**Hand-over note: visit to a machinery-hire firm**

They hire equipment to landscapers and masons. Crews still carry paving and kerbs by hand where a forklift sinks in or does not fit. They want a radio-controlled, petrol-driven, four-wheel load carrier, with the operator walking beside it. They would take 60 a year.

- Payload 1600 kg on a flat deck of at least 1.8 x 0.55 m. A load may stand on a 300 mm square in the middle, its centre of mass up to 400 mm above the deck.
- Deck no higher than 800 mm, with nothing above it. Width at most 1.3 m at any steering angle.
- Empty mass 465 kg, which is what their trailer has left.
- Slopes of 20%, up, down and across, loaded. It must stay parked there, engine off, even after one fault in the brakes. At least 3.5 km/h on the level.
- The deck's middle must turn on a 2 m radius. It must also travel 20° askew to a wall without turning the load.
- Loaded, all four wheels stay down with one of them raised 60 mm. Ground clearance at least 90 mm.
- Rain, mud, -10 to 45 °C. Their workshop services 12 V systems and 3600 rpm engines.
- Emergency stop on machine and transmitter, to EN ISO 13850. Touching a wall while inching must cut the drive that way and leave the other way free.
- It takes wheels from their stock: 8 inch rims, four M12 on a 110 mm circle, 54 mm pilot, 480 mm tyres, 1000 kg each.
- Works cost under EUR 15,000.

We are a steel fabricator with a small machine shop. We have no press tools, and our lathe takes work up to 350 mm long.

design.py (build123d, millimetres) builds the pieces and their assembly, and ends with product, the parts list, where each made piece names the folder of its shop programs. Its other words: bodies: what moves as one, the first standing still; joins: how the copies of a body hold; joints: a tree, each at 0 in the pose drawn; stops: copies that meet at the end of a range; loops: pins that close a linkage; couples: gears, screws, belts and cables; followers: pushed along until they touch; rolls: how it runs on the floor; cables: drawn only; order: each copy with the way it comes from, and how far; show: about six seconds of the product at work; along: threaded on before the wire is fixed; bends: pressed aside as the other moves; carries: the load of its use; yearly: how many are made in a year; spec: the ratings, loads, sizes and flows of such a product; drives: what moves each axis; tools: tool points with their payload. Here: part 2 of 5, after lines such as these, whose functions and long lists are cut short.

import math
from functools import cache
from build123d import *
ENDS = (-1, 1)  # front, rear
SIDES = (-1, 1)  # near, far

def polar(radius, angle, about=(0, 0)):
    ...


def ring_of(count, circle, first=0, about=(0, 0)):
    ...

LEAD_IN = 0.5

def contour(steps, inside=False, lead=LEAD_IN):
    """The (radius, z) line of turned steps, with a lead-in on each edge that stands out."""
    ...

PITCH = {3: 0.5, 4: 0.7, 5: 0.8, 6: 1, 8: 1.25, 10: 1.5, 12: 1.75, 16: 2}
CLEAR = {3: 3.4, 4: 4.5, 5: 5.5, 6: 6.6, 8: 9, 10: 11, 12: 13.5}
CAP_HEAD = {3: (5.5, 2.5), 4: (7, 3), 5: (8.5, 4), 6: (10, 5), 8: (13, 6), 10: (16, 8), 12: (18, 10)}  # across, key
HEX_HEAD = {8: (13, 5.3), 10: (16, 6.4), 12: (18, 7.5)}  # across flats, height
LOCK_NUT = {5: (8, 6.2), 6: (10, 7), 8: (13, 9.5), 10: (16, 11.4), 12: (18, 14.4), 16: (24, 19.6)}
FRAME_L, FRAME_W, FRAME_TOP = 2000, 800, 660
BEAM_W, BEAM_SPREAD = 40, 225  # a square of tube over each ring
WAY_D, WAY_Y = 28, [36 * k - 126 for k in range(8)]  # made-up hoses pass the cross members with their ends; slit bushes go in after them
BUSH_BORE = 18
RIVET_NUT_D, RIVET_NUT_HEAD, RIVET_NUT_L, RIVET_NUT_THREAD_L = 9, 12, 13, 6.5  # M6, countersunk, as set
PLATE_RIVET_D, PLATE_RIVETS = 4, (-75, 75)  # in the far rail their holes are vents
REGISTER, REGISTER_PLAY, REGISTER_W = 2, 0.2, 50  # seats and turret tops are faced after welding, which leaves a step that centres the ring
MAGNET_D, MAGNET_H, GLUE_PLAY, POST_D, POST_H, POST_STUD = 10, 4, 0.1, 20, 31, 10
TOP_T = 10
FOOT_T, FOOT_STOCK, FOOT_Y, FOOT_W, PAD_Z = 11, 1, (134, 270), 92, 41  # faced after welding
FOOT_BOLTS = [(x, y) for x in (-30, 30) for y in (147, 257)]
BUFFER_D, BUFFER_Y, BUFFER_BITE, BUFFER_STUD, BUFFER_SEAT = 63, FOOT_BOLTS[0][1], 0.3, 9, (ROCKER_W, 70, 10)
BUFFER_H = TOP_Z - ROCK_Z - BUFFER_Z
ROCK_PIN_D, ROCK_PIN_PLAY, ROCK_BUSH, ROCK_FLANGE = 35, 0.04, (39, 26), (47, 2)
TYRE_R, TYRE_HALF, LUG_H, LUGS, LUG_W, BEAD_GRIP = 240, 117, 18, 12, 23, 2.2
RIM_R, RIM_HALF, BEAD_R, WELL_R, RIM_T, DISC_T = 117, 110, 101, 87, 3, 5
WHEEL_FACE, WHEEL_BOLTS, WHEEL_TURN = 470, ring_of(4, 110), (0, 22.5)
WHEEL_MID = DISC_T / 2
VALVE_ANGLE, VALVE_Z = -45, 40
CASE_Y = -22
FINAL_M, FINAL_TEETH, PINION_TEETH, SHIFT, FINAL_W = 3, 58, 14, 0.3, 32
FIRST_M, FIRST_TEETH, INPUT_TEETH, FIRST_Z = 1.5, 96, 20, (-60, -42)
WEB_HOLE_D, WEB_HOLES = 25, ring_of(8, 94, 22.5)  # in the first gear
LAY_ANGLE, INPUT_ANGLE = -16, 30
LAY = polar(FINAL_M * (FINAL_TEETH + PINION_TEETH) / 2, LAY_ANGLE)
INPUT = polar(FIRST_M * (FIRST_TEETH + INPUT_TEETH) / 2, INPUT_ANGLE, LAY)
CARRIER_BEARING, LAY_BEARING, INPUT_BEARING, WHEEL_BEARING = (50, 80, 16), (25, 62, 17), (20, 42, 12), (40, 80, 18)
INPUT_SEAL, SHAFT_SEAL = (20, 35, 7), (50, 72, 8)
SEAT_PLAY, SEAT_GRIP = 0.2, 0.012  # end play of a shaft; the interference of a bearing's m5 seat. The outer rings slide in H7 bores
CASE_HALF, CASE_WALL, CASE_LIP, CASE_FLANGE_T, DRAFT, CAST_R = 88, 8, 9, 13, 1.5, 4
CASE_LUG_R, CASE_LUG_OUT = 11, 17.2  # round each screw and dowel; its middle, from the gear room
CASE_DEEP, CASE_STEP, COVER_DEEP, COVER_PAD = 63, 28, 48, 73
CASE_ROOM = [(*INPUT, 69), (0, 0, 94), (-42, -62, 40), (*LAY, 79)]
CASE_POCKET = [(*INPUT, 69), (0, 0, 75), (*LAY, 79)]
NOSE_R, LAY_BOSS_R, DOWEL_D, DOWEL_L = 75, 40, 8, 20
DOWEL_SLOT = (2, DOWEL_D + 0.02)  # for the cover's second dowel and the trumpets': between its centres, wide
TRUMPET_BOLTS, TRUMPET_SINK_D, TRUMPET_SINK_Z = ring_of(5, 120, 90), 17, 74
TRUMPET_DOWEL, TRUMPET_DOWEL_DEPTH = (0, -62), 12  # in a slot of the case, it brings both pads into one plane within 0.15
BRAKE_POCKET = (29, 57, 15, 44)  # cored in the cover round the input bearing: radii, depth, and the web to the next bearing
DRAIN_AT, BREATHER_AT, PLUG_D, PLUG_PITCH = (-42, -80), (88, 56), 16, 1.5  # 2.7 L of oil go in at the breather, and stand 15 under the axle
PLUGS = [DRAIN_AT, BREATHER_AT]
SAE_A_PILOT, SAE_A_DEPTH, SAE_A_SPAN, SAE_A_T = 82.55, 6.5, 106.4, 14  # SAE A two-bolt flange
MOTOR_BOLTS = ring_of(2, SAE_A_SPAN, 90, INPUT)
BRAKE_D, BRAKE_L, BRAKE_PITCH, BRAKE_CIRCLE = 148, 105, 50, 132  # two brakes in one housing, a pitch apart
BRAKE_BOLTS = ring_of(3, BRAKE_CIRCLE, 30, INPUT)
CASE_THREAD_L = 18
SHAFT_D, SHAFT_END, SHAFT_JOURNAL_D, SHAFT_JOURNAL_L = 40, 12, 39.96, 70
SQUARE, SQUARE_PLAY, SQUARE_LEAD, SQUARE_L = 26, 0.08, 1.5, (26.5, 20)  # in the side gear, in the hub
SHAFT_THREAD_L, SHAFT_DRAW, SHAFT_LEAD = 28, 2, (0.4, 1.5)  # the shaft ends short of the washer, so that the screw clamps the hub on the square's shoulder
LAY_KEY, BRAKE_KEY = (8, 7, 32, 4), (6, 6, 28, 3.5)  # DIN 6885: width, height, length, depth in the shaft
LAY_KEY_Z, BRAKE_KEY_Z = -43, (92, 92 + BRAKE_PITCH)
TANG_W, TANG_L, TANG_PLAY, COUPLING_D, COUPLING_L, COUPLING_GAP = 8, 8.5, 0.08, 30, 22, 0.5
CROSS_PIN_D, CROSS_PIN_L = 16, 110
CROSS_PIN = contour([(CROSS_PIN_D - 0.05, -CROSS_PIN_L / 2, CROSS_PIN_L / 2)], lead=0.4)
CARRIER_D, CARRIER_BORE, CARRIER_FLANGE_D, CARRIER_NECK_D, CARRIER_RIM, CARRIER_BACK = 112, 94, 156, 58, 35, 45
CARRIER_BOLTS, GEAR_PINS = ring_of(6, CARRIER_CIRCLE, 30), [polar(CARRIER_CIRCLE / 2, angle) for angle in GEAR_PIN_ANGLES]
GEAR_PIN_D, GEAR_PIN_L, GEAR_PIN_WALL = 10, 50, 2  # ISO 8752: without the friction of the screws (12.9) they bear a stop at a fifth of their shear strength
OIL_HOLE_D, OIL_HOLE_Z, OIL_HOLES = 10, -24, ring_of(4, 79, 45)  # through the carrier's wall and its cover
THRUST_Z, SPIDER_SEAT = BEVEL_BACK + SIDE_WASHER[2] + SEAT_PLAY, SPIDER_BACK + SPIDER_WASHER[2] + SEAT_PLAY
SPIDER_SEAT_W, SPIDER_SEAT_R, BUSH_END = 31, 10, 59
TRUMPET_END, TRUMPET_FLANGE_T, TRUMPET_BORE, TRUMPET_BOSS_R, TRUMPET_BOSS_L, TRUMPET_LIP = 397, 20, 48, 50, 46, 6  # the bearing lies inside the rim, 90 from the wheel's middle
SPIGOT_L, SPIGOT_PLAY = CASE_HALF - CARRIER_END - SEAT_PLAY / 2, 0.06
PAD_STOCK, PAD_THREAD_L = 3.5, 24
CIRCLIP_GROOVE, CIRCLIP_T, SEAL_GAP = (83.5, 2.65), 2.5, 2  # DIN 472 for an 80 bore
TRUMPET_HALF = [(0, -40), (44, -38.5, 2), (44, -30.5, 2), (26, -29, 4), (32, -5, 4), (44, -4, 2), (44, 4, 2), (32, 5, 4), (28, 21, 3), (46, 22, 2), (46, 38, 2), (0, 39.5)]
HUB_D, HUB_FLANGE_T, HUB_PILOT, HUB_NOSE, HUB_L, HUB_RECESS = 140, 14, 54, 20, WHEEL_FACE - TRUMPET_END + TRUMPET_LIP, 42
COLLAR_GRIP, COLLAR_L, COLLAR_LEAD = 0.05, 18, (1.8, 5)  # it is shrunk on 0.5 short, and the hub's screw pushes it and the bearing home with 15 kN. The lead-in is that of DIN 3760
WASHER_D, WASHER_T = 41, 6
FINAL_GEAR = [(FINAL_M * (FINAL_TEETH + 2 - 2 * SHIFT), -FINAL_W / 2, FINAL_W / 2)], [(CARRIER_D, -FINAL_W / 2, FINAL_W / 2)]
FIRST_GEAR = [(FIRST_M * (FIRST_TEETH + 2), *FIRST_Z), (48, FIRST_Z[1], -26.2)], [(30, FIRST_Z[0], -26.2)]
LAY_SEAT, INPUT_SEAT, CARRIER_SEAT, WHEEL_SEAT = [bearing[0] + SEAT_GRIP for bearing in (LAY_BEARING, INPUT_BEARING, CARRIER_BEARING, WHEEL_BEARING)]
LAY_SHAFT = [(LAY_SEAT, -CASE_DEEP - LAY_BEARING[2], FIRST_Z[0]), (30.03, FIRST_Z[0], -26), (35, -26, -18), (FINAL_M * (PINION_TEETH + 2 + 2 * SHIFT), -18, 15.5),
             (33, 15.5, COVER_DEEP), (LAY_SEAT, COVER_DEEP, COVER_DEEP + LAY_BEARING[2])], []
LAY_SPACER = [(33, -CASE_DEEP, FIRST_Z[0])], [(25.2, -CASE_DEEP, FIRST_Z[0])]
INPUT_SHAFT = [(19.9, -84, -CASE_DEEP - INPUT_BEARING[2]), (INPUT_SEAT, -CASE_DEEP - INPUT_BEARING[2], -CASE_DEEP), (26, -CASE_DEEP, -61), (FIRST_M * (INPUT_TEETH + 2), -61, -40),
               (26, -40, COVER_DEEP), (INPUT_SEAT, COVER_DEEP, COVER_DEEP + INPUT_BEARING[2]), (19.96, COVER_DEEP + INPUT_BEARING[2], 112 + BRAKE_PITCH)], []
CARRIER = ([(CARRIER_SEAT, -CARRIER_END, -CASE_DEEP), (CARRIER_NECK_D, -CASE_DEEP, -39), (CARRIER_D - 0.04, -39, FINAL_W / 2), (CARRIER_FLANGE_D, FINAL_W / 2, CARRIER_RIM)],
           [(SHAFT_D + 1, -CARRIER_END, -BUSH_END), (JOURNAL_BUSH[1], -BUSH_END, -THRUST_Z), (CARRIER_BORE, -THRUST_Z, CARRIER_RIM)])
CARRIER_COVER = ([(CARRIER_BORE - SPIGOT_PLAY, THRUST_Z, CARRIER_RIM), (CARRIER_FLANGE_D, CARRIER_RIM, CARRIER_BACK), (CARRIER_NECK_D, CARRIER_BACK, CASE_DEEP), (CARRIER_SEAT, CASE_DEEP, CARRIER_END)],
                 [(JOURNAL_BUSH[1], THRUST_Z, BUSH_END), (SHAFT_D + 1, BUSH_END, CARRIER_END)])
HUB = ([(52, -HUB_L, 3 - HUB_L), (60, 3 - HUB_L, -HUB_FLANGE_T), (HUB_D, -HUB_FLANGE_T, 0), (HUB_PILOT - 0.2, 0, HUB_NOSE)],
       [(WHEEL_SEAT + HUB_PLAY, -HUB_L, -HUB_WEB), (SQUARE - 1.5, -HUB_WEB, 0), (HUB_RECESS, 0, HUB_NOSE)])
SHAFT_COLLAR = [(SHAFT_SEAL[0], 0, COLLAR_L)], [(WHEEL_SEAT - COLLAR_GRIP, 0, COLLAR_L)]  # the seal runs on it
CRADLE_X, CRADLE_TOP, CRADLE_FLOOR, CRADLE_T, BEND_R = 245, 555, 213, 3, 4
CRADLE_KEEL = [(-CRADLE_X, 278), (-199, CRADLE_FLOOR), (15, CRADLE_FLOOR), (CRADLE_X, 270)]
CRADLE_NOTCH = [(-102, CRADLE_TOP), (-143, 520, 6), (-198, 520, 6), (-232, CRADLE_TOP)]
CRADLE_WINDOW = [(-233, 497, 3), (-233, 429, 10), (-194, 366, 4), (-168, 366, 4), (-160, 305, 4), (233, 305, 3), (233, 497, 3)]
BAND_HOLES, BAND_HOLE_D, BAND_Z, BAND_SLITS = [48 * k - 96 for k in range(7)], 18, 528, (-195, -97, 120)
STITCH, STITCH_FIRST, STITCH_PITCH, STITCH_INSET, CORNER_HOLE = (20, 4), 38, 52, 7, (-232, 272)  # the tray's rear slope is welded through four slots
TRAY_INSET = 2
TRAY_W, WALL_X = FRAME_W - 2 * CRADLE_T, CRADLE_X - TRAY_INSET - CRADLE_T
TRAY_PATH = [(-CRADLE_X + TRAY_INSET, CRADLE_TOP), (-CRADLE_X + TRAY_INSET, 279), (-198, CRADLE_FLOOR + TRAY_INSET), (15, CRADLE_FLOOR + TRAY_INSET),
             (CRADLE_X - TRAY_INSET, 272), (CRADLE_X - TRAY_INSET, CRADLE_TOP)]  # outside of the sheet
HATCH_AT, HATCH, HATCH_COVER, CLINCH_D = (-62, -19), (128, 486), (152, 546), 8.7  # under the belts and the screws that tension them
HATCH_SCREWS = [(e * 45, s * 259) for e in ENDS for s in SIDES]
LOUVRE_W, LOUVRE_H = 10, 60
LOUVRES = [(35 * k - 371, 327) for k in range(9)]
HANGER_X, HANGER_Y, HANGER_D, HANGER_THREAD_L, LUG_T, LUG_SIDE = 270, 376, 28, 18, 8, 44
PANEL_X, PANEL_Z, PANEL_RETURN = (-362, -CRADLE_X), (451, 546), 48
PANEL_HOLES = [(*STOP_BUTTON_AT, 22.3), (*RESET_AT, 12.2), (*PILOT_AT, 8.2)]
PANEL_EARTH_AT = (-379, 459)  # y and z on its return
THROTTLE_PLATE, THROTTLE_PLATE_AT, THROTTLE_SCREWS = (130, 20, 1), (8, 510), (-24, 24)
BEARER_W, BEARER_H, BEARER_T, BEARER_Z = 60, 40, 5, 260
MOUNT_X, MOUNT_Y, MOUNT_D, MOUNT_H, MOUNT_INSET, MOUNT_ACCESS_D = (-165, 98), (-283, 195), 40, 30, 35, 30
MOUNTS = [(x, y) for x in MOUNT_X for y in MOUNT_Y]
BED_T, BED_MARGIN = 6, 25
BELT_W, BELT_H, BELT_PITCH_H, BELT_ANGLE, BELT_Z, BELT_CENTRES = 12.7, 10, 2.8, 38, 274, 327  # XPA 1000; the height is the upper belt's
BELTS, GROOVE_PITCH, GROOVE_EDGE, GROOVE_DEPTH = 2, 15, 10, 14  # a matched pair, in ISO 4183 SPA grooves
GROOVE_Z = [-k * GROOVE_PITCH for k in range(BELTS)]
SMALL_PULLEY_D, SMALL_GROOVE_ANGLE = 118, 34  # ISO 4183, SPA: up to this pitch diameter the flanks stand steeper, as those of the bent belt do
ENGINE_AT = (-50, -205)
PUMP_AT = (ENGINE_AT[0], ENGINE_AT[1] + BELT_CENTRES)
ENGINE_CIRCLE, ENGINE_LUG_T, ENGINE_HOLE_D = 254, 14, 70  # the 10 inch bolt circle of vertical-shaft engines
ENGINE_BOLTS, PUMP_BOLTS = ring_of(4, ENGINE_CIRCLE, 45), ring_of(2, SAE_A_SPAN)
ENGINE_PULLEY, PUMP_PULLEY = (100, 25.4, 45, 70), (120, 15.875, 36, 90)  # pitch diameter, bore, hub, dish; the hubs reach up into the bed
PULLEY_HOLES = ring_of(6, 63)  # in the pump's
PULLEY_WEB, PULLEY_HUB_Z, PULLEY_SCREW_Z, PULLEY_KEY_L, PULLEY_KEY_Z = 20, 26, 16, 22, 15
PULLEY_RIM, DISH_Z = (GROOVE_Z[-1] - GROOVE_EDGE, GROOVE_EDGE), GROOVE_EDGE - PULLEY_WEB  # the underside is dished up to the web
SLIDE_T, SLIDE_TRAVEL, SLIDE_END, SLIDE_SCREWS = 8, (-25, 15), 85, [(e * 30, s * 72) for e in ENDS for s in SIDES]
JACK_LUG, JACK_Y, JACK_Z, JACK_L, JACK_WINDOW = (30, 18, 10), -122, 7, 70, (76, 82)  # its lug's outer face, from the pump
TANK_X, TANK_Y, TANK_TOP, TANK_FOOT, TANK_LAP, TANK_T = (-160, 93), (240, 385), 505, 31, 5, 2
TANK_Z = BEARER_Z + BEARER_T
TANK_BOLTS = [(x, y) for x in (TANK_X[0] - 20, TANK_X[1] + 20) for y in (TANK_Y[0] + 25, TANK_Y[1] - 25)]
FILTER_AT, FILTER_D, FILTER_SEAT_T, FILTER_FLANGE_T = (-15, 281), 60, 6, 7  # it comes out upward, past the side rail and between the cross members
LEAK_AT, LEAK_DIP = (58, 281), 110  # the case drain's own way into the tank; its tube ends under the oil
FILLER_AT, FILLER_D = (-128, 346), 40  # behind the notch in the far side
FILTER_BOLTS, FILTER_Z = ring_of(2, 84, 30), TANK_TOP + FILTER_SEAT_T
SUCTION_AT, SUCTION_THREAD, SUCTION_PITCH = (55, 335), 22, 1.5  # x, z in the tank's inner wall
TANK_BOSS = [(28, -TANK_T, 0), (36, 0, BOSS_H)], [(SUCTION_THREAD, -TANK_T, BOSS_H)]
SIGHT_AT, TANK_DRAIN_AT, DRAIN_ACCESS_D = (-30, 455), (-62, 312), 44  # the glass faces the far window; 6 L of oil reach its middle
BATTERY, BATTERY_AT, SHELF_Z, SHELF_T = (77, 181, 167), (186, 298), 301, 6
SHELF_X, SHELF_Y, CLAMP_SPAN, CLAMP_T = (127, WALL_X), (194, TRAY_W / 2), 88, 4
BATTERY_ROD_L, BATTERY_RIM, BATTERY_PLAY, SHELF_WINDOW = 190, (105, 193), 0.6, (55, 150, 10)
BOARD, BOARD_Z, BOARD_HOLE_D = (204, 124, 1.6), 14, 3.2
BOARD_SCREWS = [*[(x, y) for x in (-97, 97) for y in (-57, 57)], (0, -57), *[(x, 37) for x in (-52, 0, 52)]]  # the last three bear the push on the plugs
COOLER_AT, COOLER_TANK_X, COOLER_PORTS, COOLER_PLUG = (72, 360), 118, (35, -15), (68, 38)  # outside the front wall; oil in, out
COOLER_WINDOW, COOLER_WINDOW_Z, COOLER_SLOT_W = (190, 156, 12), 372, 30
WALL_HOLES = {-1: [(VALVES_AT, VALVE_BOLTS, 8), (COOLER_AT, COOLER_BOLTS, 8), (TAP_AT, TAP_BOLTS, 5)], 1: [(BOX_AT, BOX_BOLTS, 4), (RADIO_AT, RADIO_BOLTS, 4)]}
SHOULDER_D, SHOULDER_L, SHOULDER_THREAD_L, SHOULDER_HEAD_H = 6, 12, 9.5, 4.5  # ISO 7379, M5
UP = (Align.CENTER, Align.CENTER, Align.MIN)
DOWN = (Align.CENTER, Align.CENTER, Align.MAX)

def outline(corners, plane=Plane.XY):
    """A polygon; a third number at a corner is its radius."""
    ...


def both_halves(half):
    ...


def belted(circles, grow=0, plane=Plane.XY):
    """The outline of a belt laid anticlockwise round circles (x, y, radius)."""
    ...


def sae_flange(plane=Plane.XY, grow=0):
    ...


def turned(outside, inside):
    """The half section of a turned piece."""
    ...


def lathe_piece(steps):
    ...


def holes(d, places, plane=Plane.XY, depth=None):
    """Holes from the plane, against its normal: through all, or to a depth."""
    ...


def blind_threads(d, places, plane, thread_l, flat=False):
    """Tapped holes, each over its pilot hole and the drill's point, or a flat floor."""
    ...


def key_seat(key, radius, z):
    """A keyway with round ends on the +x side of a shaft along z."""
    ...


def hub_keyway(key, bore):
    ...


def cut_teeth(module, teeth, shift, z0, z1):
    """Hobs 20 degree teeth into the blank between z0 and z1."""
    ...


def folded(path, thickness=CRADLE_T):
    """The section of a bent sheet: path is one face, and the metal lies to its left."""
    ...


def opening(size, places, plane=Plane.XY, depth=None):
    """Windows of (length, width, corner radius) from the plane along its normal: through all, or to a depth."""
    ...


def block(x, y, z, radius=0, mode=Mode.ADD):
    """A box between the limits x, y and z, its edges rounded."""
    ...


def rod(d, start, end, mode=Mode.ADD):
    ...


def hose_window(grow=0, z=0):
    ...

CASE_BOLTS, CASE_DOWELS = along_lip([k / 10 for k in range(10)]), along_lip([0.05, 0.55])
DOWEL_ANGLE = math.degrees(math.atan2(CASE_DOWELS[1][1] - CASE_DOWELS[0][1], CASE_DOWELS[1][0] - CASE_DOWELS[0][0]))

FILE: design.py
def drafted(sketch, way, z0, z1, radius=0):
    """The sketch drawn out from z0 to z1 on one side of the joint face, its far edge rounded."""
    with BuildPart() as solid:
        extrude(Pos(0, 0, z0) * sketch, z1 - z0, taper=DRAFT)
        if radius:
            fillet(solid.edges().group_by(Axis.Z)[-1], radius)
        if way < 0:
            mirror(about=Plane.XY, mode=Mode.REPLACE)
    return solid.part


def blend(builder, face_z):
    """Fillets what stands on the face at face_z."""
    face = builder.faces().filter_by(Plane.XY).filter_by_position(Axis.Z, face_z - 0.1, face_z + 0.1).sort_by(SortBy.AREA)[-1]
    fillet([edge for wire in face.inner_wires() for edge in wire.edges()], CAST_R - 1)


def bosses(circles, extra=None):
    with BuildSketch() as plan:
        for x, y, r in circles:
            with Locations((x, y)):
                Circle(r)
        if extra:
            add(extra)
        add(Face(plan.face().outer_wire()))
        if notches := [v for v in plan.vertices() if is_notch(v, plan.edges())]:
            fillet(notches, 6)
    return plan.sketch


def is_notch(vertex, edges):
    ways = [e.tangent_at(end) for e in edges for end in (0, 1) if (e.position_at(end) - Vector(vertex)).length < 1e-4]
    return len(ways) == 2 and abs(ways[0].dot(ways[1])) < 0.999


def case_flange(grow=0):
    """The lip with its lugs, drawn too large and shrunk, which rounds the notches between them."""
    with BuildSketch() as plan:
        add(belted(CASE_ROOM, CASE_WALL + CASE_LIP + CASE_LUG_R))
        with Locations(*CASE_BOLTS, *CASE_DOWELS):
            Circle(2 * CASE_LUG_R)
        offset(amount=grow - CASE_LUG_R)
    return plan.sketch


def case_outside(stock=0):
    """The deep half, solid, with stock on its bosses."""
    floor = CASE_DEEP + CASE_WALL
    with BuildPart() as upper:
        add(drafted(belted(CASE_POCKET, CASE_WALL), -1, 0, floor))
        add(drafted(bosses([(0, 0, NOSE_R + 1), (*LAY, LAY_BOSS_R)], sae_flange(Plane((*INPUT, 0), (0, 1, 0), (0, 0, 1)), 2)), -1, floor, CASE_HALF + stock))
        blend(upper, -floor)
    with BuildPart() as casting:
        add(drafted(case_flange(), -1, 0, CASE_FLANGE_T))
        add(drafted(belted(CASE_ROOM, CASE_WALL), -1, 0, CASE_STEP + CASE_WALL, CAST_R + 2))
        blend(casting, -CASE_FLANGE_T)
        add(upper.part)
    return casting.part


def cover_outside(stock=0):
    floor = COVER_DEEP + CASE_WALL
    with BuildPart() as casting:
        add(drafted(case_flange(), 1, 0, CASE_FLANGE_T))
        add(drafted(belted(CASE_ROOM, CASE_WALL), 1, 0, floor))
        blend(casting, CASE_FLANGE_T)
        add(drafted(bosses([(0, 0, NOSE_R + 3), (*LAY, LAY_BOSS_R), (*INPUT, BRAKE_D / 2 + 0.5), (*DRAIN_AT, 20), (*BREATHER_AT, 29)]), 1, floor, COVER_PAD + stock))
        rod(2 * NOSE_R, (0, 0, COVER_PAD), (0, 0, CASE_HALF))
    return casting.part


def gear_room(way):
    """The hollows of the cover (way 1) or of the deep half."""
    rooms = [(CASE_ROOM, COVER_DEEP)] if way > 0 else [(CASE_ROOM, CASE_STEP), (CASE_POCKET, CASE_DEEP)]
    hollows = [drafted(belted(plan), way, 0, deep, CAST_R) for plan, deep in rooms]
    return [*hollows, brake_pocket()] if way > 0 else hollows


def brake_pocket():
    inner, outer, deep, web = BRAKE_POCKET
    with BuildSketch() as plan:
        with Locations(INPUT):
            Circle(outer)
            Circle(inner, mode=Mode.SUBTRACT)
        with Locations(LAY):
            Rectangle(4 * LAY_BOSS_R, web, INPUT_ANGLE, mode=Mode.SUBTRACT)
        fillet([v for v in plan.vertices() if is_notch(v, plan.edges())], CAST_R)
    return drafted(plan.sketch, 1, COVER_DEEP - 1, COVER_DEEP + deep, CAST_R - 1)


LAY_RELIEF_D = 52


def lead_in(d, mouth, inward):
    add(Solid.make_cone(d / 2 + LEAD_IN, d / 2, LEAD_IN, Plane(mouth, z_dir=(0, 0, inward))), mode=Mode.SUBTRACT)


def case_bores(way, floor):
    """What both halves have, bored from the joint face."""
    holes(CARRIER_BEARING[1], [(0, 0)])
    holes(INPUT_SEAL[1], [INPUT])
    holes(CLEAR[10], TRUMPET_BOLTS)
    holes(DOWEL_D, CASE_DOWELS[:1] if way > 0 else CASE_DOWELS)
    seats = [(bearing[1], at, floor + bearing[2] + SEAT_PLAY) for bearing, at in ((LAY_BEARING, LAY), (INPUT_BEARING, INPUT))]
    for d, at, depth in [*seats, (LAY_RELIEF_D, LAY, floor + LAY_BEARING[2] + 2), *[(TRUMPET_SINK_D, p, TRUMPET_SINK_Z) for p in TRUMPET_BOLTS]]:
        rod(d, (*at, 0), (*at, way * depth), Mode.SUBTRACT)
    for bearing, at in ((CARRIER_BEARING, (0, 0)), (LAY_BEARING, LAY), (INPUT_BEARING, INPUT)):
        lead_in(bearing[1], (*at, way * floor), way)
    lead_in(CARRIER_BEARING[1], (0, 0, way * CASE_HALF), -way)
    with BuildSketch() as slot:
        SlotCenterToCenter(*DOWEL_SLOT, rotation=90)
    extrude(Pos(*TRUMPET_DOWEL, way * CASE_HALF) * slot.sketch, TRUMPET_DOWEL_DEPTH, dir=(0, 0, -way), mode=Mode.SUBTRACT)


@cache
def make_gear_case():
    outside, rooms = case_outside(), gear_room(-1)
    with BuildPart() as case:
        add(outside)
        for room in rooms:
            add(room, mode=Mode.SUBTRACT)
        case_bores(-1, CASE_DEEP)
        holes(8, CASE_BOLTS)
        rod(SAE_A_PILOT, (*INPUT, -CASE_HALF), (*INPUT, SAE_A_DEPTH - CASE_HALF), Mode.SUBTRACT)
        lead_in(SAE_A_PILOT, (*INPUT, -CASE_HALF), 1)
        for at in MOTOR_BOLTS:  # they end flat, clear of the cored floor behind which the oil stands
            blind_threads(10, [(0, 0)], Plane((*at, -CASE_HALF), z_dir=(0, 0, -1)), CASE_THREAD_L, flat=True)
    return case.part


@cache
def make_case_cover():
    outside, rooms = cover_outside(), gear_room(1)
    with BuildPart() as cover:
        add(outside)
        add(rooms, mode=Mode.SUBTRACT)
        case_bores(1, COVER_DEEP)
        holes(CLEAR[8], CASE_BOLTS)
        with BuildSketch():
            with Locations(CASE_DOWELS[1]):
                SlotCenterToCenter(*DOWEL_SLOT, rotation=DOWEL_ANGLE)
        extrude(amount=CASE_FLANGE_T + 1, mode=Mode.SUBTRACT)
        holes(PLUG_D, PLUGS)
        lead_in(INPUT_SEAL[1], (*INPUT, COVER_PAD), -1)
        blind_threads(6, BRAKE_BOLTS, Plane.XY.offset(COVER_PAD), CASE_THREAD_L)
    return cover.part


def reach(y, way):
    """How far from the differential's middle a place on the axle lies; way 1 is the cover's side."""
    return y + way * CASE_Y


def trumpet_l(way):
    return reach(TRUMPET_END, way) - CASE_HALF


def pad_span(way):
    return [reach(y, way) - CASE_HALF for y in FOOT_Y]


def roofed(radius, z0, z1, drafts=(1, 1)):
    """A disc whose faces fall away from the mould's parting at x = 0."""
    fall = [radius * math.tan(math.radians(DRAFT)) * given for given in drafts]
    with BuildPart() as disc:
        extrude(outline(both_halves([(0, z0), (radius + 1, z0 + fall[0]), (radius + 1, z1 - fall[1]), (0, z1)]), Plane.XZ), radius, both=True)
        rod(2 * radius, (0, 0, z0), (0, 0, z1), Mode.INTERSECT)
    return disc.part


def trumpet_body(way):
    """A trumpet's outside, with its pad as cast."""
    length, (pad0, pad1) = trumpet_l(way), pad_span(way)
    boss, back = length - TRUMPET_BOSS_L, TRUMPET_FLANGE_T + 2
    with BuildPart() as body:
        add(roofed(NOSE_R, 0, back, (0, 1)))
        rod(CARRIER_BEARING[1] - SPIGOT_PLAY, (0, 0, -SPIGOT_L), (0, 0, 0))
        revolve(outline([(0, boss), (TRUMPET_BOSS_R, boss + 2, 3), (TRUMPET_BOSS_R, length), (0, length)], Plane.XZ), Axis.Z)
        extrude(outline(both_halves(TRUMPET_HALF), Plane.XY.offset(5)), boss)
        keel = outline([(-30, 5), (-70, 5), (-70, back + 3), (-44, boss + 5), (-30, boss + 5)], Plane.YZ)
        pad = outline([(30, pad0 + 3), (PAD_Z + PAD_STOCK, pad0 + 3), (PAD_Z + PAD_STOCK, pad1), (30, pad1)], Plane.YZ)
        for side in SIDES:
            extrude(keel, side * 6, taper=DRAFT)
            extrude(pad, side * (FOOT_W / 2 - 3), taper=DRAFT)
    return body.part


def trumpet_bore(way):
    """The seal lies behind the wheel bearing, and is changed with it from the outer end."""
    length = trumpet_l(way)
    seat = length - TRUMPET_LIP - WHEEL_BEARING[2]
    seal, collar = seat - SEAL_GAP - SHAFT_SEAL[2], seat - COLLAR_L - SEAL_GAP
    return [(68, -SPIGOT_L, -5), (TRUMPET_BORE, -5, collar), (SHAFT_SEAL[0] + 4, collar, seal), (SHAFT_SEAL[1], seal, seat), (WHEEL_BEARING[1], seat, length)]


def trumpet(way):
    body, length, bore, (pad0, pad1) = trumpet_body(way), trumpet_l(way), contour(trumpet_bore(way), True), pad_span(way)
    with BuildPart() as piece:
        add(body)
        block((-FOOT_W, FOOT_W), (PAD_Z, NOSE_R), (pad0, pad1 + 0.5), mode=Mode.SUBTRACT)
        revolve(outline([(0, -SPIGOT_L), *bore, (0, length)], Plane.XZ), Axis.Z, mode=Mode.SUBTRACT)
        chamfer(piece.edges().filter_by(GeomType.CIRCLE).group_by(Axis.Z)[0].sort_by(SortBy.RADIUS)[-1], LEAD_IN)
        rod(CIRCLIP_GROOVE[0], (0, 0, length - TRUMPET_LIP), (0, 0, length - TRUMPET_LIP + CIRCLIP_GROOVE[1]), Mode.SUBTRACT)
        holes(10, TRUMPET_BOLTS, Plane.XY.offset(TRUMPET_FLANGE_T + 2), TRUMPET_FLANGE_T + 2)
        revolve(outline([(0, 0), (DOWEL_D / 2, 0), (DOWEL_D / 2, TRUMPET_DOWEL_DEPTH), (0, TRUMPET_DOWEL_DEPTH + 0.3 * DOWEL_D)], Plane.XZ.offset(-TRUMPET_DOWEL[1])),
                Axis((*TRUMPET_DOWEL, 0), (0, 0, 1)), mode=Mode.SUBTRACT)
        blind_threads(12, [(reach(y, way) - CASE_HALF, x) for x, y in FOOT_BOLTS], Plane.ZX.offset(PAD_Z), PAD_THREAD_L)
    return piece.part


@cache
def make_short_trumpet():
    return trumpet(1)


@cache
def make_long_trumpet():
    return trumpet(-1)


# ======== Gears, differential and shafts
@cache
def make_final_gear():
    with BuildPart() as gear:
        revolve(turned(*FINAL_GEAR), Axis.Z)
        cut_teeth(FINAL_M, FINAL_TEETH, -SHIFT, -FINAL_W / 2, FINAL_W / 2)
        holes(CLEAR[8], CARRIER_BOLTS)
        holes(GEAR_PIN_D, GEAR_PINS)
    return gear.part


@cache
def make_first_gear():
    with BuildPart() as gear:
        revolve(turned(*FIRST_GEAR), Axis.Z)
        cut_teeth(FIRST_M, FIRST_TEETH, 0, *FIRST_Z)
        hub_keyway(LAY_KEY, FIRST_GEAR[1][0][0])
        holes(WEB_HOLE_D, WEB_HOLES)
    return gear.part


@cache
def make_lay_shaft():
    with BuildPart() as shaft:
        revolve(turned(*LAY_SHAFT), Axis.Z)
        cut_teeth(FINAL_M, PINION_TEETH, SHIFT, *max(LAY_SHAFT[0])[1:])
        key_seat(LAY_KEY, FIRST_GEAR[1][0][0] / 2, LAY_KEY_Z)
    return shaft.part


@cache
def make_lay_spacer():
    return lathe_piece(LAY_SPACER)


def tang(end, length, plane=Plane.XY):
    """Leaves a tang along the plane's x, from z = end upward."""
    with BuildSketch() as cheeks:
        Rectangle(COUPLING_D, COUPLING_D)
        Rectangle(COUPLING_D, TANG_W - TANG_PLAY, mode=Mode.SUBTRACT)
    extrude(plane.offset(end) * cheeks.sketch, length, mode=Mode.SUBTRACT)


@cache
def make_input_shaft():
    with BuildPart() as shaft:
        revolve(turned(*INPUT_SHAFT), Axis.Z)
        cut_teeth(FIRST_M, INPUT_TEETH, 0, *max(INPUT_SHAFT[0])[1:])
        for z in BRAKE_KEY_Z:
            key_seat(BRAKE_KEY, INPUT_BEARING[0] / 2, z)
        tang(INPUT_SHAFT[0][0][1], TANG_L)
    return shaft.part


SPIDER_SEAT_Z = -SPIDER_SEAT_W / 2 - 1

@cache
def make_carrier():
    with BuildPart() as carrier:
        revolve(turned(*CARRIER), Axis.Z)
        with BuildSketch(Plane.XY.offset(SPIDER_SEAT_Z)):  # flat seats for the spider gears
            with Locations(*ring_of(2, 2 * (SPIDER_SEAT - SPIDER_SEAT_R))):
                SlotCenterToCenter(SPIDER_SEAT_W, 2 * SPIDER_SEAT_R, rotation=90)
        extrude(amount=CARRIER_RIM - SPIDER_SEAT_Z, mode=Mode.SUBTRACT)
        holes(CROSS_PIN_D, [(0, 0)], Plane.YZ)
        for turn in (-45, 45):
            holes(OIL_HOLE_D, [(0, OIL_HOLE_Z)], Plane.YZ.rotated((0, 0, turn)))
        holes(CLEAR[8], CARRIER_BOLTS)
        holes(GEAR_PIN_D, GEAR_PINS)
    return carrier.part


@cache
def make_carrier_cover():
    with BuildPart() as cover:
        revolve(turned(*CARRIER_COVER), Axis.Z)
        holes(8, CARRIER_BOLTS)
        holes(OIL_HOLE_D, OIL_HOLES)
    return cover.part


@cache
def make_cross_pin():
    with BuildPart() as pin:
        revolve(outline([(0, -CROSS_PIN_L / 2), *CROSS_PIN, (0, CROSS_PIN_L / 2)], Plane.XZ), Axis.Z)
    return pin.part


def half_shaft_l(way):
    return reach(WHEEL_FACE, way) - SHAFT_DRAW - SHAFT_END


def half_shaft_ends(way):
    """(radius, z) of the journal, and of the lead-in for collar, bearing and hub; between them the bar stays as sold, ground to k6."""
    (less, lead), journal, seat, seat_end = SHAFT_LEAD, SHAFT_JOURNAL_D / 2, WHEEL_SEAT / 2, half_shaft_l(way) - SQUARE_L[1]
    return [(journal - less, SQUARE_L[0]), (journal, SQUARE_L[0] + lead), (journal, SHAFT_JOURNAL_L)], [(seat, seat_end - lead), (seat - less, seat_end)]


def square_end(flats, plane, length):
    """A square from the plane along its normal, with a lead-in on its far end."""
    with BuildPart() as square:
        Box(flats, flats, length, align=UP)
        chamfer(square.edges().group_by(Axis.Z)[-1], SQUARE_LEAD)
    add(plane.location * square.part)


def half_shaft(way):
    # Too long for the lathe: its shoulders are those of the milled squares, and a shrunk collar backs the bearing
    length, (inner, outer) = half_shaft_l(way), half_shaft_ends(way)
    with BuildPart() as shaft:
        revolve(outline([(0, inner[0][1]), *inner, (WHEEL_SEAT / 2, inner[-1][1]), *outer, (0, outer[-1][1])], Plane.XZ), Axis.Z)
        square_end(SQUARE - SQUARE_PLAY, -Plane.XY.offset(SQUARE_L[0]), SQUARE_L[0])
        square_end(SQUARE - SQUARE_PLAY, Plane.XY.offset(length - SQUARE_L[1]), SQUARE_L[1])
        blind_threads(12, [(0, 0)], Plane.XY.offset(length), SHAFT_THREAD_L)
    return shaft.part


@cache
def make_short_shaft():
    return half_shaft(1)


@cache
def make_long_shaft():
    return half_shaft(-1)


COLLAR_CONE = [(SHAFT_SEAL[0] / 2 - COLLAR_LEAD[0], COLLAR_L), (SHAFT_SEAL[0] / 2, COLLAR_L - COLLAR_LEAD[1])]


@cache
def make_shaft_collar():
    with BuildPart() as collar:
        revolve(turned(*SHAFT_COLLAR), Axis.Z)
        revolve(outline([*COLLAR_CONE, (SHAFT_SEAL[0] / 2, COLLAR_L)], Plane.XZ), Axis.Z, mode=Mode.SUBTRACT)
    return collar.part


@cache
def make_hub():
    with BuildPart() as hub:
        revolve(turned(*HUB), Axis.Z)
        Box(SQUARE, SQUARE, 2 * HUB_L, mode=Mode.SUBTRACT)
        holes(12, WHEEL_BOLTS)
    return hub.part


@cache
def make_end_washer():
    with BuildPart() as washer:
        Cylinder(WASHER_D / 2, WASHER_T, align=UP)
        holes(CLEAR[12], [(0, 0)])
    return washer.part


# ======== Cradle: MAG-welded, then powder coated
@cache
def make_cradle_side():
    (x0, z0), (x1, z1) = CRADLE_KEEL[2:]
    slope = math.degrees(math.atan2(z1 - z0, x1 - x0))
    with BuildPart() as side:
        extrude(outline([*[(*p, 4) for p in CRADLE_KEEL], (CRADLE_X, CRADLE_TOP, 2), *CRADLE_NOTCH, (-CRADLE_X, CRADLE_TOP, 2)]), CRADLE_T)
        extrude(outline(CRADLE_WINDOW), CRADLE_T, mode=Mode.SUBTRACT)
        holes(BAND_HOLE_D, [(x, BAND_Z) for x in BAND_HOLES])
        holes(CLEAR[5], [CORNER_HOLE, *[(x, THROTTLE_PLATE_AT[1]) for x in THROTTLE_SCREWS]])
        with BuildSketch():
            with Locations(*[(x, 508) for x in BAND_SLITS]):
                SlotOverall(13, 4, rotation=90)
            with Locations(*[Pos(x0, z0) * Rot(0, 0, slope) * Pos(STITCH_FIRST + STITCH_PITCH * k, STITCH_INSET) for k in range(4)]):
                SlotOverall(*STITCH)
        extrude(amount=CRADLE_T, mode=Mode.SUBTRACT)
    return side.part


def wall_holes(end):
    return [(at[0] + y, at[1] + z, CLEAR[d]) for at, bolts, d in WALL_HOLES[end] for y, z in bolts]


def floor_plane(x):
    """The tray's underside below x, looking inward."""
    (x0, z0), (x1, z1) = next(pair for pair in zip(TRAY_PATH[1:], TRAY_PATH[2:]) if pair[1][0] > x)
    return Plane((x, 0, z0 + (x - x0) * (z1 - z0) / (x1 - x0)), (x1 - x0, 0, z1 - z0), (z0 - z1, 0, x1 - x0))


HATCH_PLANE = Plane((*HATCH_AT, CRADLE_FLOOR + TRAY_INSET))


@cache
def make_cradle_tray():
    with BuildPart() as tray:
        extrude(outline(folded(TRAY_PATH), Plane.XZ), TRAY_W / 2, both=True)
        with BuildSketch(Plane.YZ.offset(-CRADLE_X)):
            with Locations(*LOUVRES):
                SlotOverall(LOUVRE_H, LOUVRE_W, rotation=90)
            with Locations((COOLER_AT[0], COOLER_WINDOW_Z)):
                RectangleRounded(*COOLER_WINDOW)
            with Locations((COOLER_AT[0] + COOLER_TANK_X, COOLER_AT[1] + sum(COOLER_PORTS) / 2)):
                SlotCenterToCenter(COOLER_PORTS[0] - COOLER_PORTS[1], COOLER_SLOT_W, rotation=90)
        extrude(amount=CRADLE_X - WALL_X, mode=Mode.SUBTRACT)
        for end in ENDS:
            for y, z, d in wall_holes(end):
                rod(d, (end * WALL_X, y, z), (end * CRADLE_X, y, z), Mode.SUBTRACT)
        for x, y in MOUNTS:  # for the driver, and as drains
            holes(MOUNT_ACCESS_D, [(0, y)], floor_plane(x).offset(CRADLE_T), CRADLE_T)
        with BuildSketch(HATCH_PLANE):
            RectangleRounded(*HATCH, 25)
            with Locations(*HATCH_SCREWS):
                Circle(CLINCH_D / 2)
        extrude(amount=CRADLE_T, mode=Mode.SUBTRACT)
        holes(DRAIN_ACCESS_D, [TANK_DRAIN_AT])
    return tray.part


@cache
def make_belt_cover():
    with BuildPart() as cover:
        with BuildSketch():
            RectangleRounded(*HATCH_COVER, 15)
        extrude(amount=CRADLE_T)
        holes(CLEAR[6], HATCH_SCREWS)
    return cover.part


@cache
def make_cradle_lug():
    root, half = WALL_X + CRADLE_T - HANGER_X, LUG_SIDE / 2 - 1
    with BuildPart() as lug:
        extrude(outline([(root, -half), (half, -half, 12), (half, half, 12), (root, half)]), LUG_T)
        holes(CLEAR[12] + 1, [(0, 0)])
    return lug.part


PANEL_PATH = [(PANEL_X[0], PANEL_RETURN - FRAME_W / 2), (PANEL_X[0], -FRAME_W / 2), (PANEL_X[1], -FRAME_W / 2)]


@cache
def make_button_panel():
    with BuildPart() as panel:
        extrude(outline(folded(PANEL_PATH), Plane.XY.offset(PANEL_Z[0])), PANEL_Z[1] - PANEL_Z[0])
        for x, z, d in PANEL_HOLES:
            holes(d, [(x, z)], Plane.XZ)
        holes(CLEAR[5], [PANEL_EARTH_AT], Plane.YZ)
    return panel.part


@cache
def make_throttle_plate():
    with BuildPart() as plate:
        with BuildSketch():
            RectangleRounded(*THROTTLE_PLATE[:2], 2)
        extrude(amount=THROTTLE_PLATE[2])
        holes(CLEAR[5], [(x - THROTTLE_PLATE_AT[0], 0) for x in THROTTLE_SCREWS])
    return plate.part


BEARER_TANK_HOLES = [(MOUNT_INSET + x - MOUNT_X[0], y) for x, y in TANK_BOLTS[:2]]


def bearer(way):
    """An angle along x, its heel at the origin and its flat leg toward +y; way mirrors its holes."""
    with BuildPart() as angle:
        section = [(0, 0), (BEARER_W, 0), (BEARER_W, BEARER_T), (BEARER_T, BEARER_T), (BEARER_T, BEARER_H), (0, BEARER_H)]
        extrude(outline(section, Plane.YZ), TRAY_W / 2, both=True)
        holes(CLEAR[8], [(-way * y, MOUNT_INSET) for y in MOUNT_Y])
        holes(5, [(-way * y, across) for across, y in BEARER_TANK_HOLES])
    return angle.part


@cache
def make_front_bearer():
    return bearer(1)


@cache
def make_rear_bearer():
    return bearer(-1)


@cache
def make_engine_bed():
    x, y = [(low - BED_MARGIN, high + BED_MARGIN) for low, high in (MOUNT_X, MOUNT_Y)]
    run, slid = SLIDE_TRAVEL[1] - SLIDE_TRAVEL[0], (PUMP_AT[0], PUMP_AT[1] + sum(SLIDE_TRAVEL) / 2)
    with BuildPart() as bed:
        extrude(outline([(x[0], y[0], 20), (x[1], y[0], 20), (x[1], y[1] + 5, 20), (x[0], y[1] + 5, 20)]), BED_T)
        holes(CLEAR[8], MOUNTS + [(ENGINE_AT[0] + dx, ENGINE_AT[1] + dy) for dx, dy in ENGINE_BOLTS])
        holes(ENGINE_HOLE_D, [ENGINE_AT])
        with BuildSketch():
            with Locations(slid):
                RectangleRounded(SAE_A_SPAN + 24, run + PUMP_PULLEY[2] + 4, 10)  # for the pump's bolts and its pulley's hub
                with Locations(*SLIDE_SCREWS):
                    SlotCenterToCenter(run, CLEAR[8], rotation=90)
        extrude(amount=BED_T, mode=Mode.SUBTRACT)
        opening((*JACK_WINDOW, 6), [(PUMP_AT[0], PUMP_AT[1] + JACK_Y - JACK_WINDOW[1] / 2)])
    return bed.part


@cache
def make_pump_slide():
    with BuildPart() as slide:
        extrude(outline(both_halves([(42, -SLIDE_END, 10), (SAE_A_SPAN / 2 + 18, 0, 40), (42, SLIDE_END, 10)])), SLIDE_T)
        holes(SAE_A_PILOT + 0.3, [(0, 0)])
        holes(CLEAR[10], PUMP_BOLTS)
        holes(8, SLIDE_SCREWS)
    return slide.part


@cache
def make_jack_lug():
    """The screw lies at the origin."""
    with BuildPart() as lug:
        extrude(outline(both_halves([(JACK_LUG[0] / 2, -JACK_Z), (JACK_LUG[0] / 2, JACK_LUG[1] - JACK_Z, 4)])), JACK_LUG[2])
        holes(8, [(0, 0)])
    return lug.part


def pulley_steps(size):
    return [(size[0] + 2 * BELT_PITCH_H, *PULLEY_RIM), (size[2], PULLEY_RIM[1], PULLEY_HUB_Z)], [(size[3], PULLEY_RIM[0], DISH_Z), (size[1], DISH_Z, PULLEY_HUB_Z)]


def pulley_key(size):
    """A square inch key, a quarter of the shaft."""
    side = round(size[1] / 4, 2)
    return side, side, PULLEY_KEY_L, side / 2 + 0.2


def vee(top, depth, angle=BELT_ANGLE):
    """The section of an XPA groove or belt, from the radius top inward."""
    low = BELT_W / 2 - depth * math.tan(math.radians(angle / 2))
    return [(top, -BELT_W / 2), (top, BELT_W / 2), (top - depth, low), (top - depth, -low)]


def pulley_groove(size):
    return vee(size[0] / 2 + BELT_PITCH_H, GROOVE_DEPTH, SMALL_GROOVE_ANGLE if size[0] <= SMALL_PULLEY_D else BELT_ANGLE)


def pulley(size, web_holes=()):
    with BuildPart() as wheel:
        revolve(turned(*pulley_steps(size)), Axis.Z)
        for z in GROOVE_Z:
            revolve(outline(pulley_groove(size), Plane.XZ.shift_origin((0, 0, z))), Axis.Z, mode=Mode.SUBTRACT)
        hub_keyway(pulley_key(size), size[1])
        rod(6, (0, 0, PULLEY_SCREW_Z), (0, size[2], PULLEY_SCREW_Z), Mode.SUBTRACT)
        if web_holes:
            holes(WEB_HOLE_D, web_holes)
    return wheel.part


@cache
def make_engine_pulley():
    return pulley(ENGINE_PULLEY)


@cache
def make_pump_pulley():
    return pulley(PUMP_PULLEY, PULLEY_HOLES)


TANK_FLOOR_TOP, TANK_FRONT, TANK_BACK = TANK_Z + TANK_T, TANK_Y[0] + TANK_LAP, TANK_Y[1] - TANK_LAP
SHELL_PATH = [(TANK_X[0], TANK_BACK - TANK_T), (TANK_X[0], TANK_FRONT), (TANK_X[1], TANK_FRONT), (TANK_X[1], TANK_BACK - TANK_T)]
HOOD_PATH = [(TANK_BACK, TANK_FLOOR_TOP), (TANK_BACK, TANK_TOP), (TANK_Y[0], TANK_TOP)]
BOSS_HOLE_D = TANK_BOSS[0][0][0] + 0.4


@cache
def make_tank_floor():
    x = TANK_X[0] - TANK_FOOT, TANK_X[1] + TANK_FOOT
    with BuildPart() as floor:
        extrude(outline([(x[0], TANK_Y[0], 5), (x[1], TANK_Y[0], 5), (x[1], TANK_Y[1], 5), (x[0], TANK_Y[1], 5)]), TANK_T)
        holes(CLEAR[5], TANK_BOLTS)
        holes(BOSS_HOLE_D, [TANK_DRAIN_AT])
    return floor.part


@cache
def make_tank_shell():
    with BuildPart() as shell:
        extrude(outline(folded(SHELL_PATH, TANK_T), Plane.XY.offset(TANK_FLOOR_TOP)), TANK_TOP - TANK_T - TANK_FLOOR_TOP)
        fillet(shell.edges().filter_by(Axis.X).group_by(Axis.Z)[-1].group_by(Axis.Y)[-1], BEND_R)  # to lie in the hood's bend
        rod(BOSS_HOLE_D, (SUCTION_AT[0], TANK_Y[0], SUCTION_AT[1]), (SUCTION_AT[0], TANK_Y[0] + 20, SUCTION_AT[1]), Mode.SUBTRACT)
    return shell.part


@cache
def make_tank_hood():
    with BuildPart() as hood:
        extrude(outline(folded(HOOD_PATH, TANK_T), Plane.YZ.offset(TANK_X[0] - TANK_LAP)), TANK_X[1] - TANK_X[0] + 2 * TANK_LAP)
        holes(FILTER_D + 1, [FILTER_AT])
        holes(FILLER_D, [FILLER_AT])
        holes(BOSS_HOLE_D, [LEAK_AT])
        holes(BOSS_HOLE_D, [SIGHT_AT], Plane.XZ)
    return hood.part


def filter_flange():
    return belted([(*FILTER_BOLTS[0], 10), (0, 0, 38), (*FILTER_BOLTS[1], 10), (0, 0, 38)])


@cache
def make_filter_seat():
    with BuildPart() as seat:
        extrude(filter_flange(), FILTER_SEAT_T)
        holes(FILTER_D + 1, [(0, 0)])
        holes(6, FILTER_BOLTS)
    return seat.part


@cache
def make_tank_boss():
    return lathe_piece(TANK_BOSS)


CLAMP_BOLTS = ring_of(2, CLAMP_SPAN, 0, BATTERY_AT)


@cache
def make_battery_shelf():
    (x0, x1), (y0, y1) = SHELF_X, SHELF_Y
    with BuildPart() as shelf:
        extrude(outline([(x0, y0, 10), (x1, y0), (x1, y1 - 6), (x1 - 6, y1), (x0, y1)]), SHELF_T)
        holes(6, CLAMP_BOLTS)
        opening(SHELF_WINDOW, [BATTERY_AT])
    return shelf.part


@cache
def make_battery_rim():
    with BuildPart() as rim:
        with BuildSketch():
            RectangleRounded(*BATTERY_RIM, 6)
            RectangleRounded(BATTERY[0] + BATTERY_PLAY, BATTERY[1] + BATTERY_PLAY, 1, mode=Mode.SUBTRACT)
            SlotCenterToCenter(CLAMP_SPAN, 8, mode=Mode.SUBTRACT)
        extrude(amount=CLAMP_T)
    return rim.part


@cache
def make_battery_clamp():
    with BuildPart() as clamp:
        with BuildSketch():
            RectangleRounded(CLAMP_SPAN + 16, 25, 5)
        extrude(amount=CLAMP_T)
        holes(CLEAR[6], ring_of(2, CLAMP_SPAN))
    return clamp.part


@cache
def make_controller_board():
    with BuildPart() as board:
        Box(*BOARD, align=UP)
        holes(BOARD_HOLE_D, BOARD_SCREWS)
    return board.part


# ======== Standard parts
def hex_sketch(flats, z):
    return outline(ring_of(6, flats / math.cos(math.radians(30))), Plane.XY.offset(z))


def shank(d, length):
    return [(0, -length), (d / 2 - 0.4 * PITCH[d], -length), (d / 2, 0.4 * PITCH[d] - length)]


@cache
def make_cap_screw(d, length):
    across, key = CAP_HEAD[d]
    with BuildPart() as screw:
        revolve(outline([*shank(d, length), (d / 2, 0), (across / 2, 0), (across / 2, 0.9 * d), (across / 2 - 0.1 * d, d), (0, d)], Plane.XZ), Axis.Z)
        extrude(hex_sketch(key, d), -0.55 * d, mode=Mode.SUBTRACT)
    return screw.part


@cache
def make_hex_bolt(d, length):
    flats, high = HEX_HEAD[d]
    with BuildPart() as bolt:
        extrude(hex_sketch(flats, 0), high)
        revolve(outline([(0, 0), (flats, 0), (flats, high - 0.29 * flats), (flats / 2, high), (0, high)], Plane.XZ), Axis.Z, mode=Mode.INTERSECT)
        revolve(outline([*shank(d, length), (d / 2, 0), (0, 0)], Plane.XZ), Axis.Z)
    return bolt.part


@cache
def make_deck_screw():
    head = 2.24 * 6 / 2
    with BuildPart() as screw:
        revolve(outline([*shank(6, 35), (3, 3 - head), (head, 0), (0, 0)], Plane.XZ), Axis.Z)
        extrude(hex_sketch(4, 0), -2.5, mode=Mode.SUBTRACT)
    return screw.part


@cache
def make_cover_screw():
    with BuildPart() as screw:
        revolve(outline([*shank(6, 10), (3, 0), (5.25, 0), (5.25, 0.5), (4.4, 2.1, 5), (2.2, 3.3), (0, 3.3)], Plane.XZ), Axis.Z)
        extrude(hex_sketch(3.6, 3.3), -2.1, mode=Mode.SUBTRACT)
    return screw.part


@cache
def make_shoulder_screw():
    """The shoulder's end lies on z = 0."""
    r, top = SHOULDER_D / 2, SHOULDER_L + SHOULDER_HEAD_H
    with BuildPart() as screw:
        revolve(outline([*shank(5, SHOULDER_THREAD_L), (2.5, -2.4), (1.93, -2.4), (1.93, 0), (r, 0), (r, SHOULDER_L), (5, SHOULDER_L), (5, top, 0.5), (0, top)], Plane.XZ), Axis.Z)
        extrude(hex_sketch(3, top), -2.4, mode=Mode.SUBTRACT)
    return screw.part


@cache
def make_rivet_nut():
    r, head, neck = RIVET_NUT_D / 2, RIVET_NUT_HEAD / 2, RIVET_NUT_THREAD_L - RIVET_NUT_L
    with BuildPart() as nut:
        revolve(outline([(3.6, 0), (head, 0), (r, r - head), (r, -RIVET_NUT_L), (3, -RIVET_NUT_L), (3, neck), (3.6, neck)], Plane.XZ), Axis.Z)
    return nut.part


@cache
def make_plate_rivet():
    r = PLATE_RIVET_D / 2
    with BuildPart() as rivet:
        revolve(outline([(0, -7), (r - 0.4, -7), (r, -6), (r, 0), (2 * r, 0), (2 * r, 0.5), (1.3 * r, 2, 3), (0, 2.3)], Plane.XZ), Axis.Z)
    return rivet.part


@cache
def make_clinch_nut():
    with BuildPart() as nut:
        Cylinder(5.5, 4, align=UP)
        Cylinder(CLINCH_D / 2, 0.9, align=DOWN)
        holes(6, [(0, 0)])
    return nut.part


@cache
def make_set_screw(d, length):
    with BuildPart() as screw:
        revolve(outline([*shank(d, length), (d / 2, 0), (0, 0)], Plane.XZ), Axis.Z)
        extrude(hex_sketch(d / 2, 0), -d / 2, mode=Mode.SUBTRACT)
    return screw.part


@cache
def make_battery_rod():
    with BuildPart() as stud:
        revolve(outline([*shank(6, BATTERY_ROD_L), (3, 0), (0, 0)], Plane.XZ), Axis.Z)
    return stud.part


@cache
def make_lock_nut(d):
    flats, high = LOCK_NUT[d]
    with BuildPart() as nut:
        extrude(hex_sketch(flats, 0), 0.75 * high)
        Cylinder(0.47 * flats, high, align=UP)
        holes(d, [(0, 0)])
    return nut.part


@cache
def make_ring(bore, outside, width):
    with BuildPart() as ring:
        Cylinder(outside / 2, width, align=UP)
        holes(bore, [(0, 0)])
    return ring.part


def race_d(bearing):
    return round(bearing[0] + 0.32 * (bearing[1] - bearing[0]), 1)


def ball_row(bearing, play, mode):
    """Where the balls stand in the inner ring's groove; the smallest bearing is drawn without it"""
    r, middle, half = race_d(bearing) / 2, bearing[2] / 2, bearing[2] / 5 + play
    if bearing != INPUT_BEARING:
        revolve(outline([(r + 1, middle - half), (r + 1, middle + half), (r - 1.2 - play, middle + half), (r - 1.2 - play, middle - half)], Plane.XZ), Axis.Z, mode=mode)


@cache
def make_inner_ring(bearing):
    with BuildPart() as ring:
        add(make_ring(bearing[0], race_d(bearing), bearing[2]))
        ball_row(bearing, 0.05, Mode.SUBTRACT)
    return ring.part


@cache
def make_outer_ring(bearing):
    """With its balls and cage."""
    with BuildPart() as ring:
        add(make_ring(race_d(bearing) + 0.6, *bearing[1:]))
        chamfer(ring.edges().filter_by(GeomType.CIRCLE).group_by(SortBy.RADIUS)[-1], 0.3)
        ball_row(bearing, 0, Mode.ADD)
    return ring.part


@cache
def make_shaft_seal(size):
    """The lip and its open side face +z."""
    r, big, w = size[0] / 2, size[1] / 2, size[2]
    with BuildPart() as seal:
        revolve(outline([(r + 1.5, 0), (big - 0.6, 0), (big, 0.7), (big, w), (big - 2, w), (big - 2, 2), (r + 2.5, 2), (r + 2.5, w - 0.5), (r + 1.5, w - 0.5), (r, 0.72 * w), (r + 1.4, 2)], Plane.XZ), Axis.Z)
    return seal.part


@cache
def make_rock_bush():
    """The flange seats on z = 0."""
    with BuildPart() as bush:
        Cylinder(ROCK_FLANGE[0] / 2, ROCK_FLANGE[1], align=UP)
        Cylinder(ROCK_BUSH[0] / 2, ROCK_BUSH[1] - ROCK_FLANGE[1], align=DOWN)
        holes(ROCK_PIN_D, [(0, 0)])
    return bush.part


@cache
def make_circlip():
    outer = CIRCLIP_GROOVE[0] / 2
    with BuildPart() as clip:
        with BuildSketch():
            Circle(outer)
            with Locations((0, -1.3)):
                Circle(outer - 5.1, mode=Mode.SUBTRACT)
            with Locations(*[(s * 8, 4.5 - outer) for s in SIDES]):
                Circle(3.5)
                Circle(1.5, mode=Mode.SUBTRACT)
            Rectangle(9.6, outer, align=(Align.CENTER, Align.MAX), mode=Mode.SUBTRACT)
        extrude(amount=CIRCLIP_T)
    return clip.part


@cache
def make_key(key):
    with BuildPart() as piece:
        with BuildSketch():
            SlotOverall(key[2], key[0])
        extrude(amount=key[1])
    return piece.part


@cache
def make_dowel():
    return lathe_piece(([(DOWEL_D, 0, DOWEL_L)], []))


@cache
def make_spring_pin():
    """As fitted; its slot faces -y."""
    with BuildPart() as pin:
        Cylinder(GEAR_PIN_D / 2, GEAR_PIN_L, align=UP)
        chamfer(pin.edges().filter_by(GeomType.CIRCLE), GEAR_PIN_WALL / 2)
        holes(GEAR_PIN_D - 2 * GEAR_PIN_WALL, [(0, 0)])
        block((-0.6, 0.6), (-GEAR_PIN_D, 0), (0, GEAR_PIN_L), mode=Mode.SUBTRACT)
    return pin.part


@cache
def make_rock_buffer():
    r, top = BUFFER_D / 2, BUFFER_H + BUFFER_BITE
    with BuildPart() as buffer:
        revolve(outline([*shank(10, BUFFER_STUD), (5, 0), (r, 0), (r, top, 4), (0, top)], Plane.XZ), Axis.Z)
    return buffer.part


@cache
def make_hose_bush():
    r, bore = WAY_D / 2, BUSH_BORE / 2
    with BuildPart() as bush:
        revolve(outline([(bore + 1, -2), (r + 3, -2), (r + 3, 0), (r, 0), (r, BEAM_W), (r + 0.8, BEAM_W), (r - 0.5, BEAM_W + 2.5), (bore + 1, BEAM_W + 2.5), (bore, BEAM_W), (bore, 0)], Plane.XZ), Axis.Z)
    return bush.part


@cache
def make_window_grommet():
    with BuildPart() as grommet:
        extrude(hose_window(), TOP_T + REGISTER)
        for z in (-2, TOP_T + REGISTER):
            extrude(hose_window(1.5, z), 2)
        extrude(hose_window(-2, -2), TOP_T + REGISTER + 4, mode=Mode.SUBTRACT)
    return grommet.part


@cache
def make_oil_plug(d, collar, key):
    with BuildPart() as plug:
        Cylinder(d / 2, 12, align=DOWN)
        Cylinder(collar / 2, 3, align=UP)
        extrude(hex_sketch(key, 3), -7.5, mode=Mode.SUBTRACT)
    return plug.part


@cache
def make_sight_glass():
    with BuildPart() as glass:
        Cylinder(SUCTION_THREAD / 2, 10, align=DOWN)
        extrude(hex_sketch(27, 0), 8)
        holes(16, [(0, 0)], Plane.XY.offset(8), 1.5)
        holes(16, [(0, 0)], -Plane.XY.offset(-10), 13)
    return glass.part


@cache
def make_breather_plug():
    with BuildPart() as plug:
        Cylinder(PLUG_D / 2, 12, align=DOWN)
        extrude(hex_sketch(19, 0), 7)
        revolve(outline([(0, 7), (6, 7), (6, 9), (9, 9), (9, 16, 2), (0, 16)], Plane.XZ), Axis.Z)
    return plug.part


@cache
def make_magnet():
    with BuildPart() as magnet:
        Cylinder(MAGNET_D / 2, MAGNET_H, align=UP)
    return magnet.part


# ======== Bought units: wheels and axle
def tyre_section(straight, arcs):
    """Half a section as (radius, z): straight lines, then arcs through pairs of points up to the crown."""
    with BuildSketch() as section:
        with BuildLine():
            for way in SIDES:
                points = [(r, way * z) for r, z in (straight[-1], *arcs)]
                Polyline(*[(r, way * z) for r, z in straight])
                for k in range(0, len(points) - 2, 2):
                    ThreePointArc(*points[k:k + 3])
            ThreePointArc(points[-2], points[-1], (points[-2][0], -points[-2][1]))
        make_face()
    return Plane.XZ * section.sketch

@cache
def make_tyre():
    crown, half, flange = TYRE_R - LUG_H, TYRE_HALF, RIM_HALF - 9
    carcass = tyre_section([(BEAD_R - BEAD_GRIP, 0), (BEAD_R - BEAD_GRIP, flange), (RIM_R, flange), (RIM_R + 1, half - 8)], [(154, half), (188, half - 9), (203, half - 27), (crown - 8, 63), (crown, 0)])
    air = tyre_section([(BEAD_R - 5, 0), (BEAD_R - 5, flange - 14), (RIM_R, flange - 12)], [(154, half - 11), (182, half - 19), (194, half - 33), (crown - 18, 60), (crown - 10, 0)])
    tread = tyre_section([(180, 0), (180, half - 9), (TYRE_R - 26, half - 13)], [(TYRE_R, 0)])
    with BuildPart() as tyre:
        for k in range(2 * LUGS):  # from just past the crown, slanting out to the shoulder, on each side in turn
            way = (-1) ** k
            with BuildSketch(Plane(Rot(0, 0, 180 * k / LUGS) * Plane.YZ.offset(160).location)):
                with BuildLine():
                    flanks = [ThreePointArc((-58 + w, way * (-4 - 0.3 * w)), (-4 + w, way * 56), (48 + 1.2 * w, way * (half + 2))) for w in (-LUG_W / 2, LUG_W / 2)]
                    for end in (0, 1):
                        Line(flanks[0] @ end, flanks[1] @ end)
                make_face()
            extrude(amount=TYRE_R - 150, dir=(*polar(1, 180 * k / LUGS), 0))
        revolve(tread, Axis.Z, mode=Mode.INTERSECT)
        revolve(carcass, Axis.Z)
        for way in SIDES:  # the scuff rib on each sidewall
            revolve(outline([(r, way * z) for r, z in ((178, half - 10), (178, half - 2.5), (182, half - 3.5), (182, half - 10))], Plane.XZ), Axis.Z)
        revolve(air, Axis.Z, mode=Mode.SUBTRACT)
    return tyre.part


@cache
def make_rim():
    """Its mounting face lies on z = 0."""
    flange = RIM_HALF - 9
    bed = [(WELL_R, 48, 6), (BEAD_R, 62, 6), (BEAD_R, flange), (RIM_R, flange), (RIM_R, RIM_HALF, 2), (RIM_R - RIM_T - 2, RIM_HALF, 2), (RIM_R - RIM_T - 3, flange + RIM_T, 2),
           (BEAD_R - RIM_T, flange + RIM_T, 4), (BEAD_R - RIM_T, 63.5, 4), (WELL_R - RIM_T, 49.5, 8), (WELL_R - RIM_T, DISC_T / 2, 6), (HUB_PILOT / 2, DISC_T / 2)]
    with BuildPart() as rim:
        revolve(outline([*[(r, WHEEL_MID + z, *rest) for r, z, *rest in bed], *[(r, WHEEL_MID - z, *rest) for r, z, *rest in bed[::-1]]], Plane.XZ), Axis.Z)
        with Locations(*[(x, y, DISC_T) for x, y in WHEEL_BOLTS]):
            Cone(16, 12, 2, align=UP)
        revolve(outline([(73, DISC_T), (75, DISC_T + 1.5), (WELL_R - RIM_T, DISC_T + 1.5), (WELL_R - RIM_T, DISC_T)], Plane.XZ), Axis.Z)  # the step round the pressed disc
        holes(CLEAR[12], WHEEL_BOLTS)
        rod(11, (0, 0, VALVE_Z), (*polar(RIM_R, VALVE_ANGLE), VALVE_Z), Mode.SUBTRACT)
    return rim.part
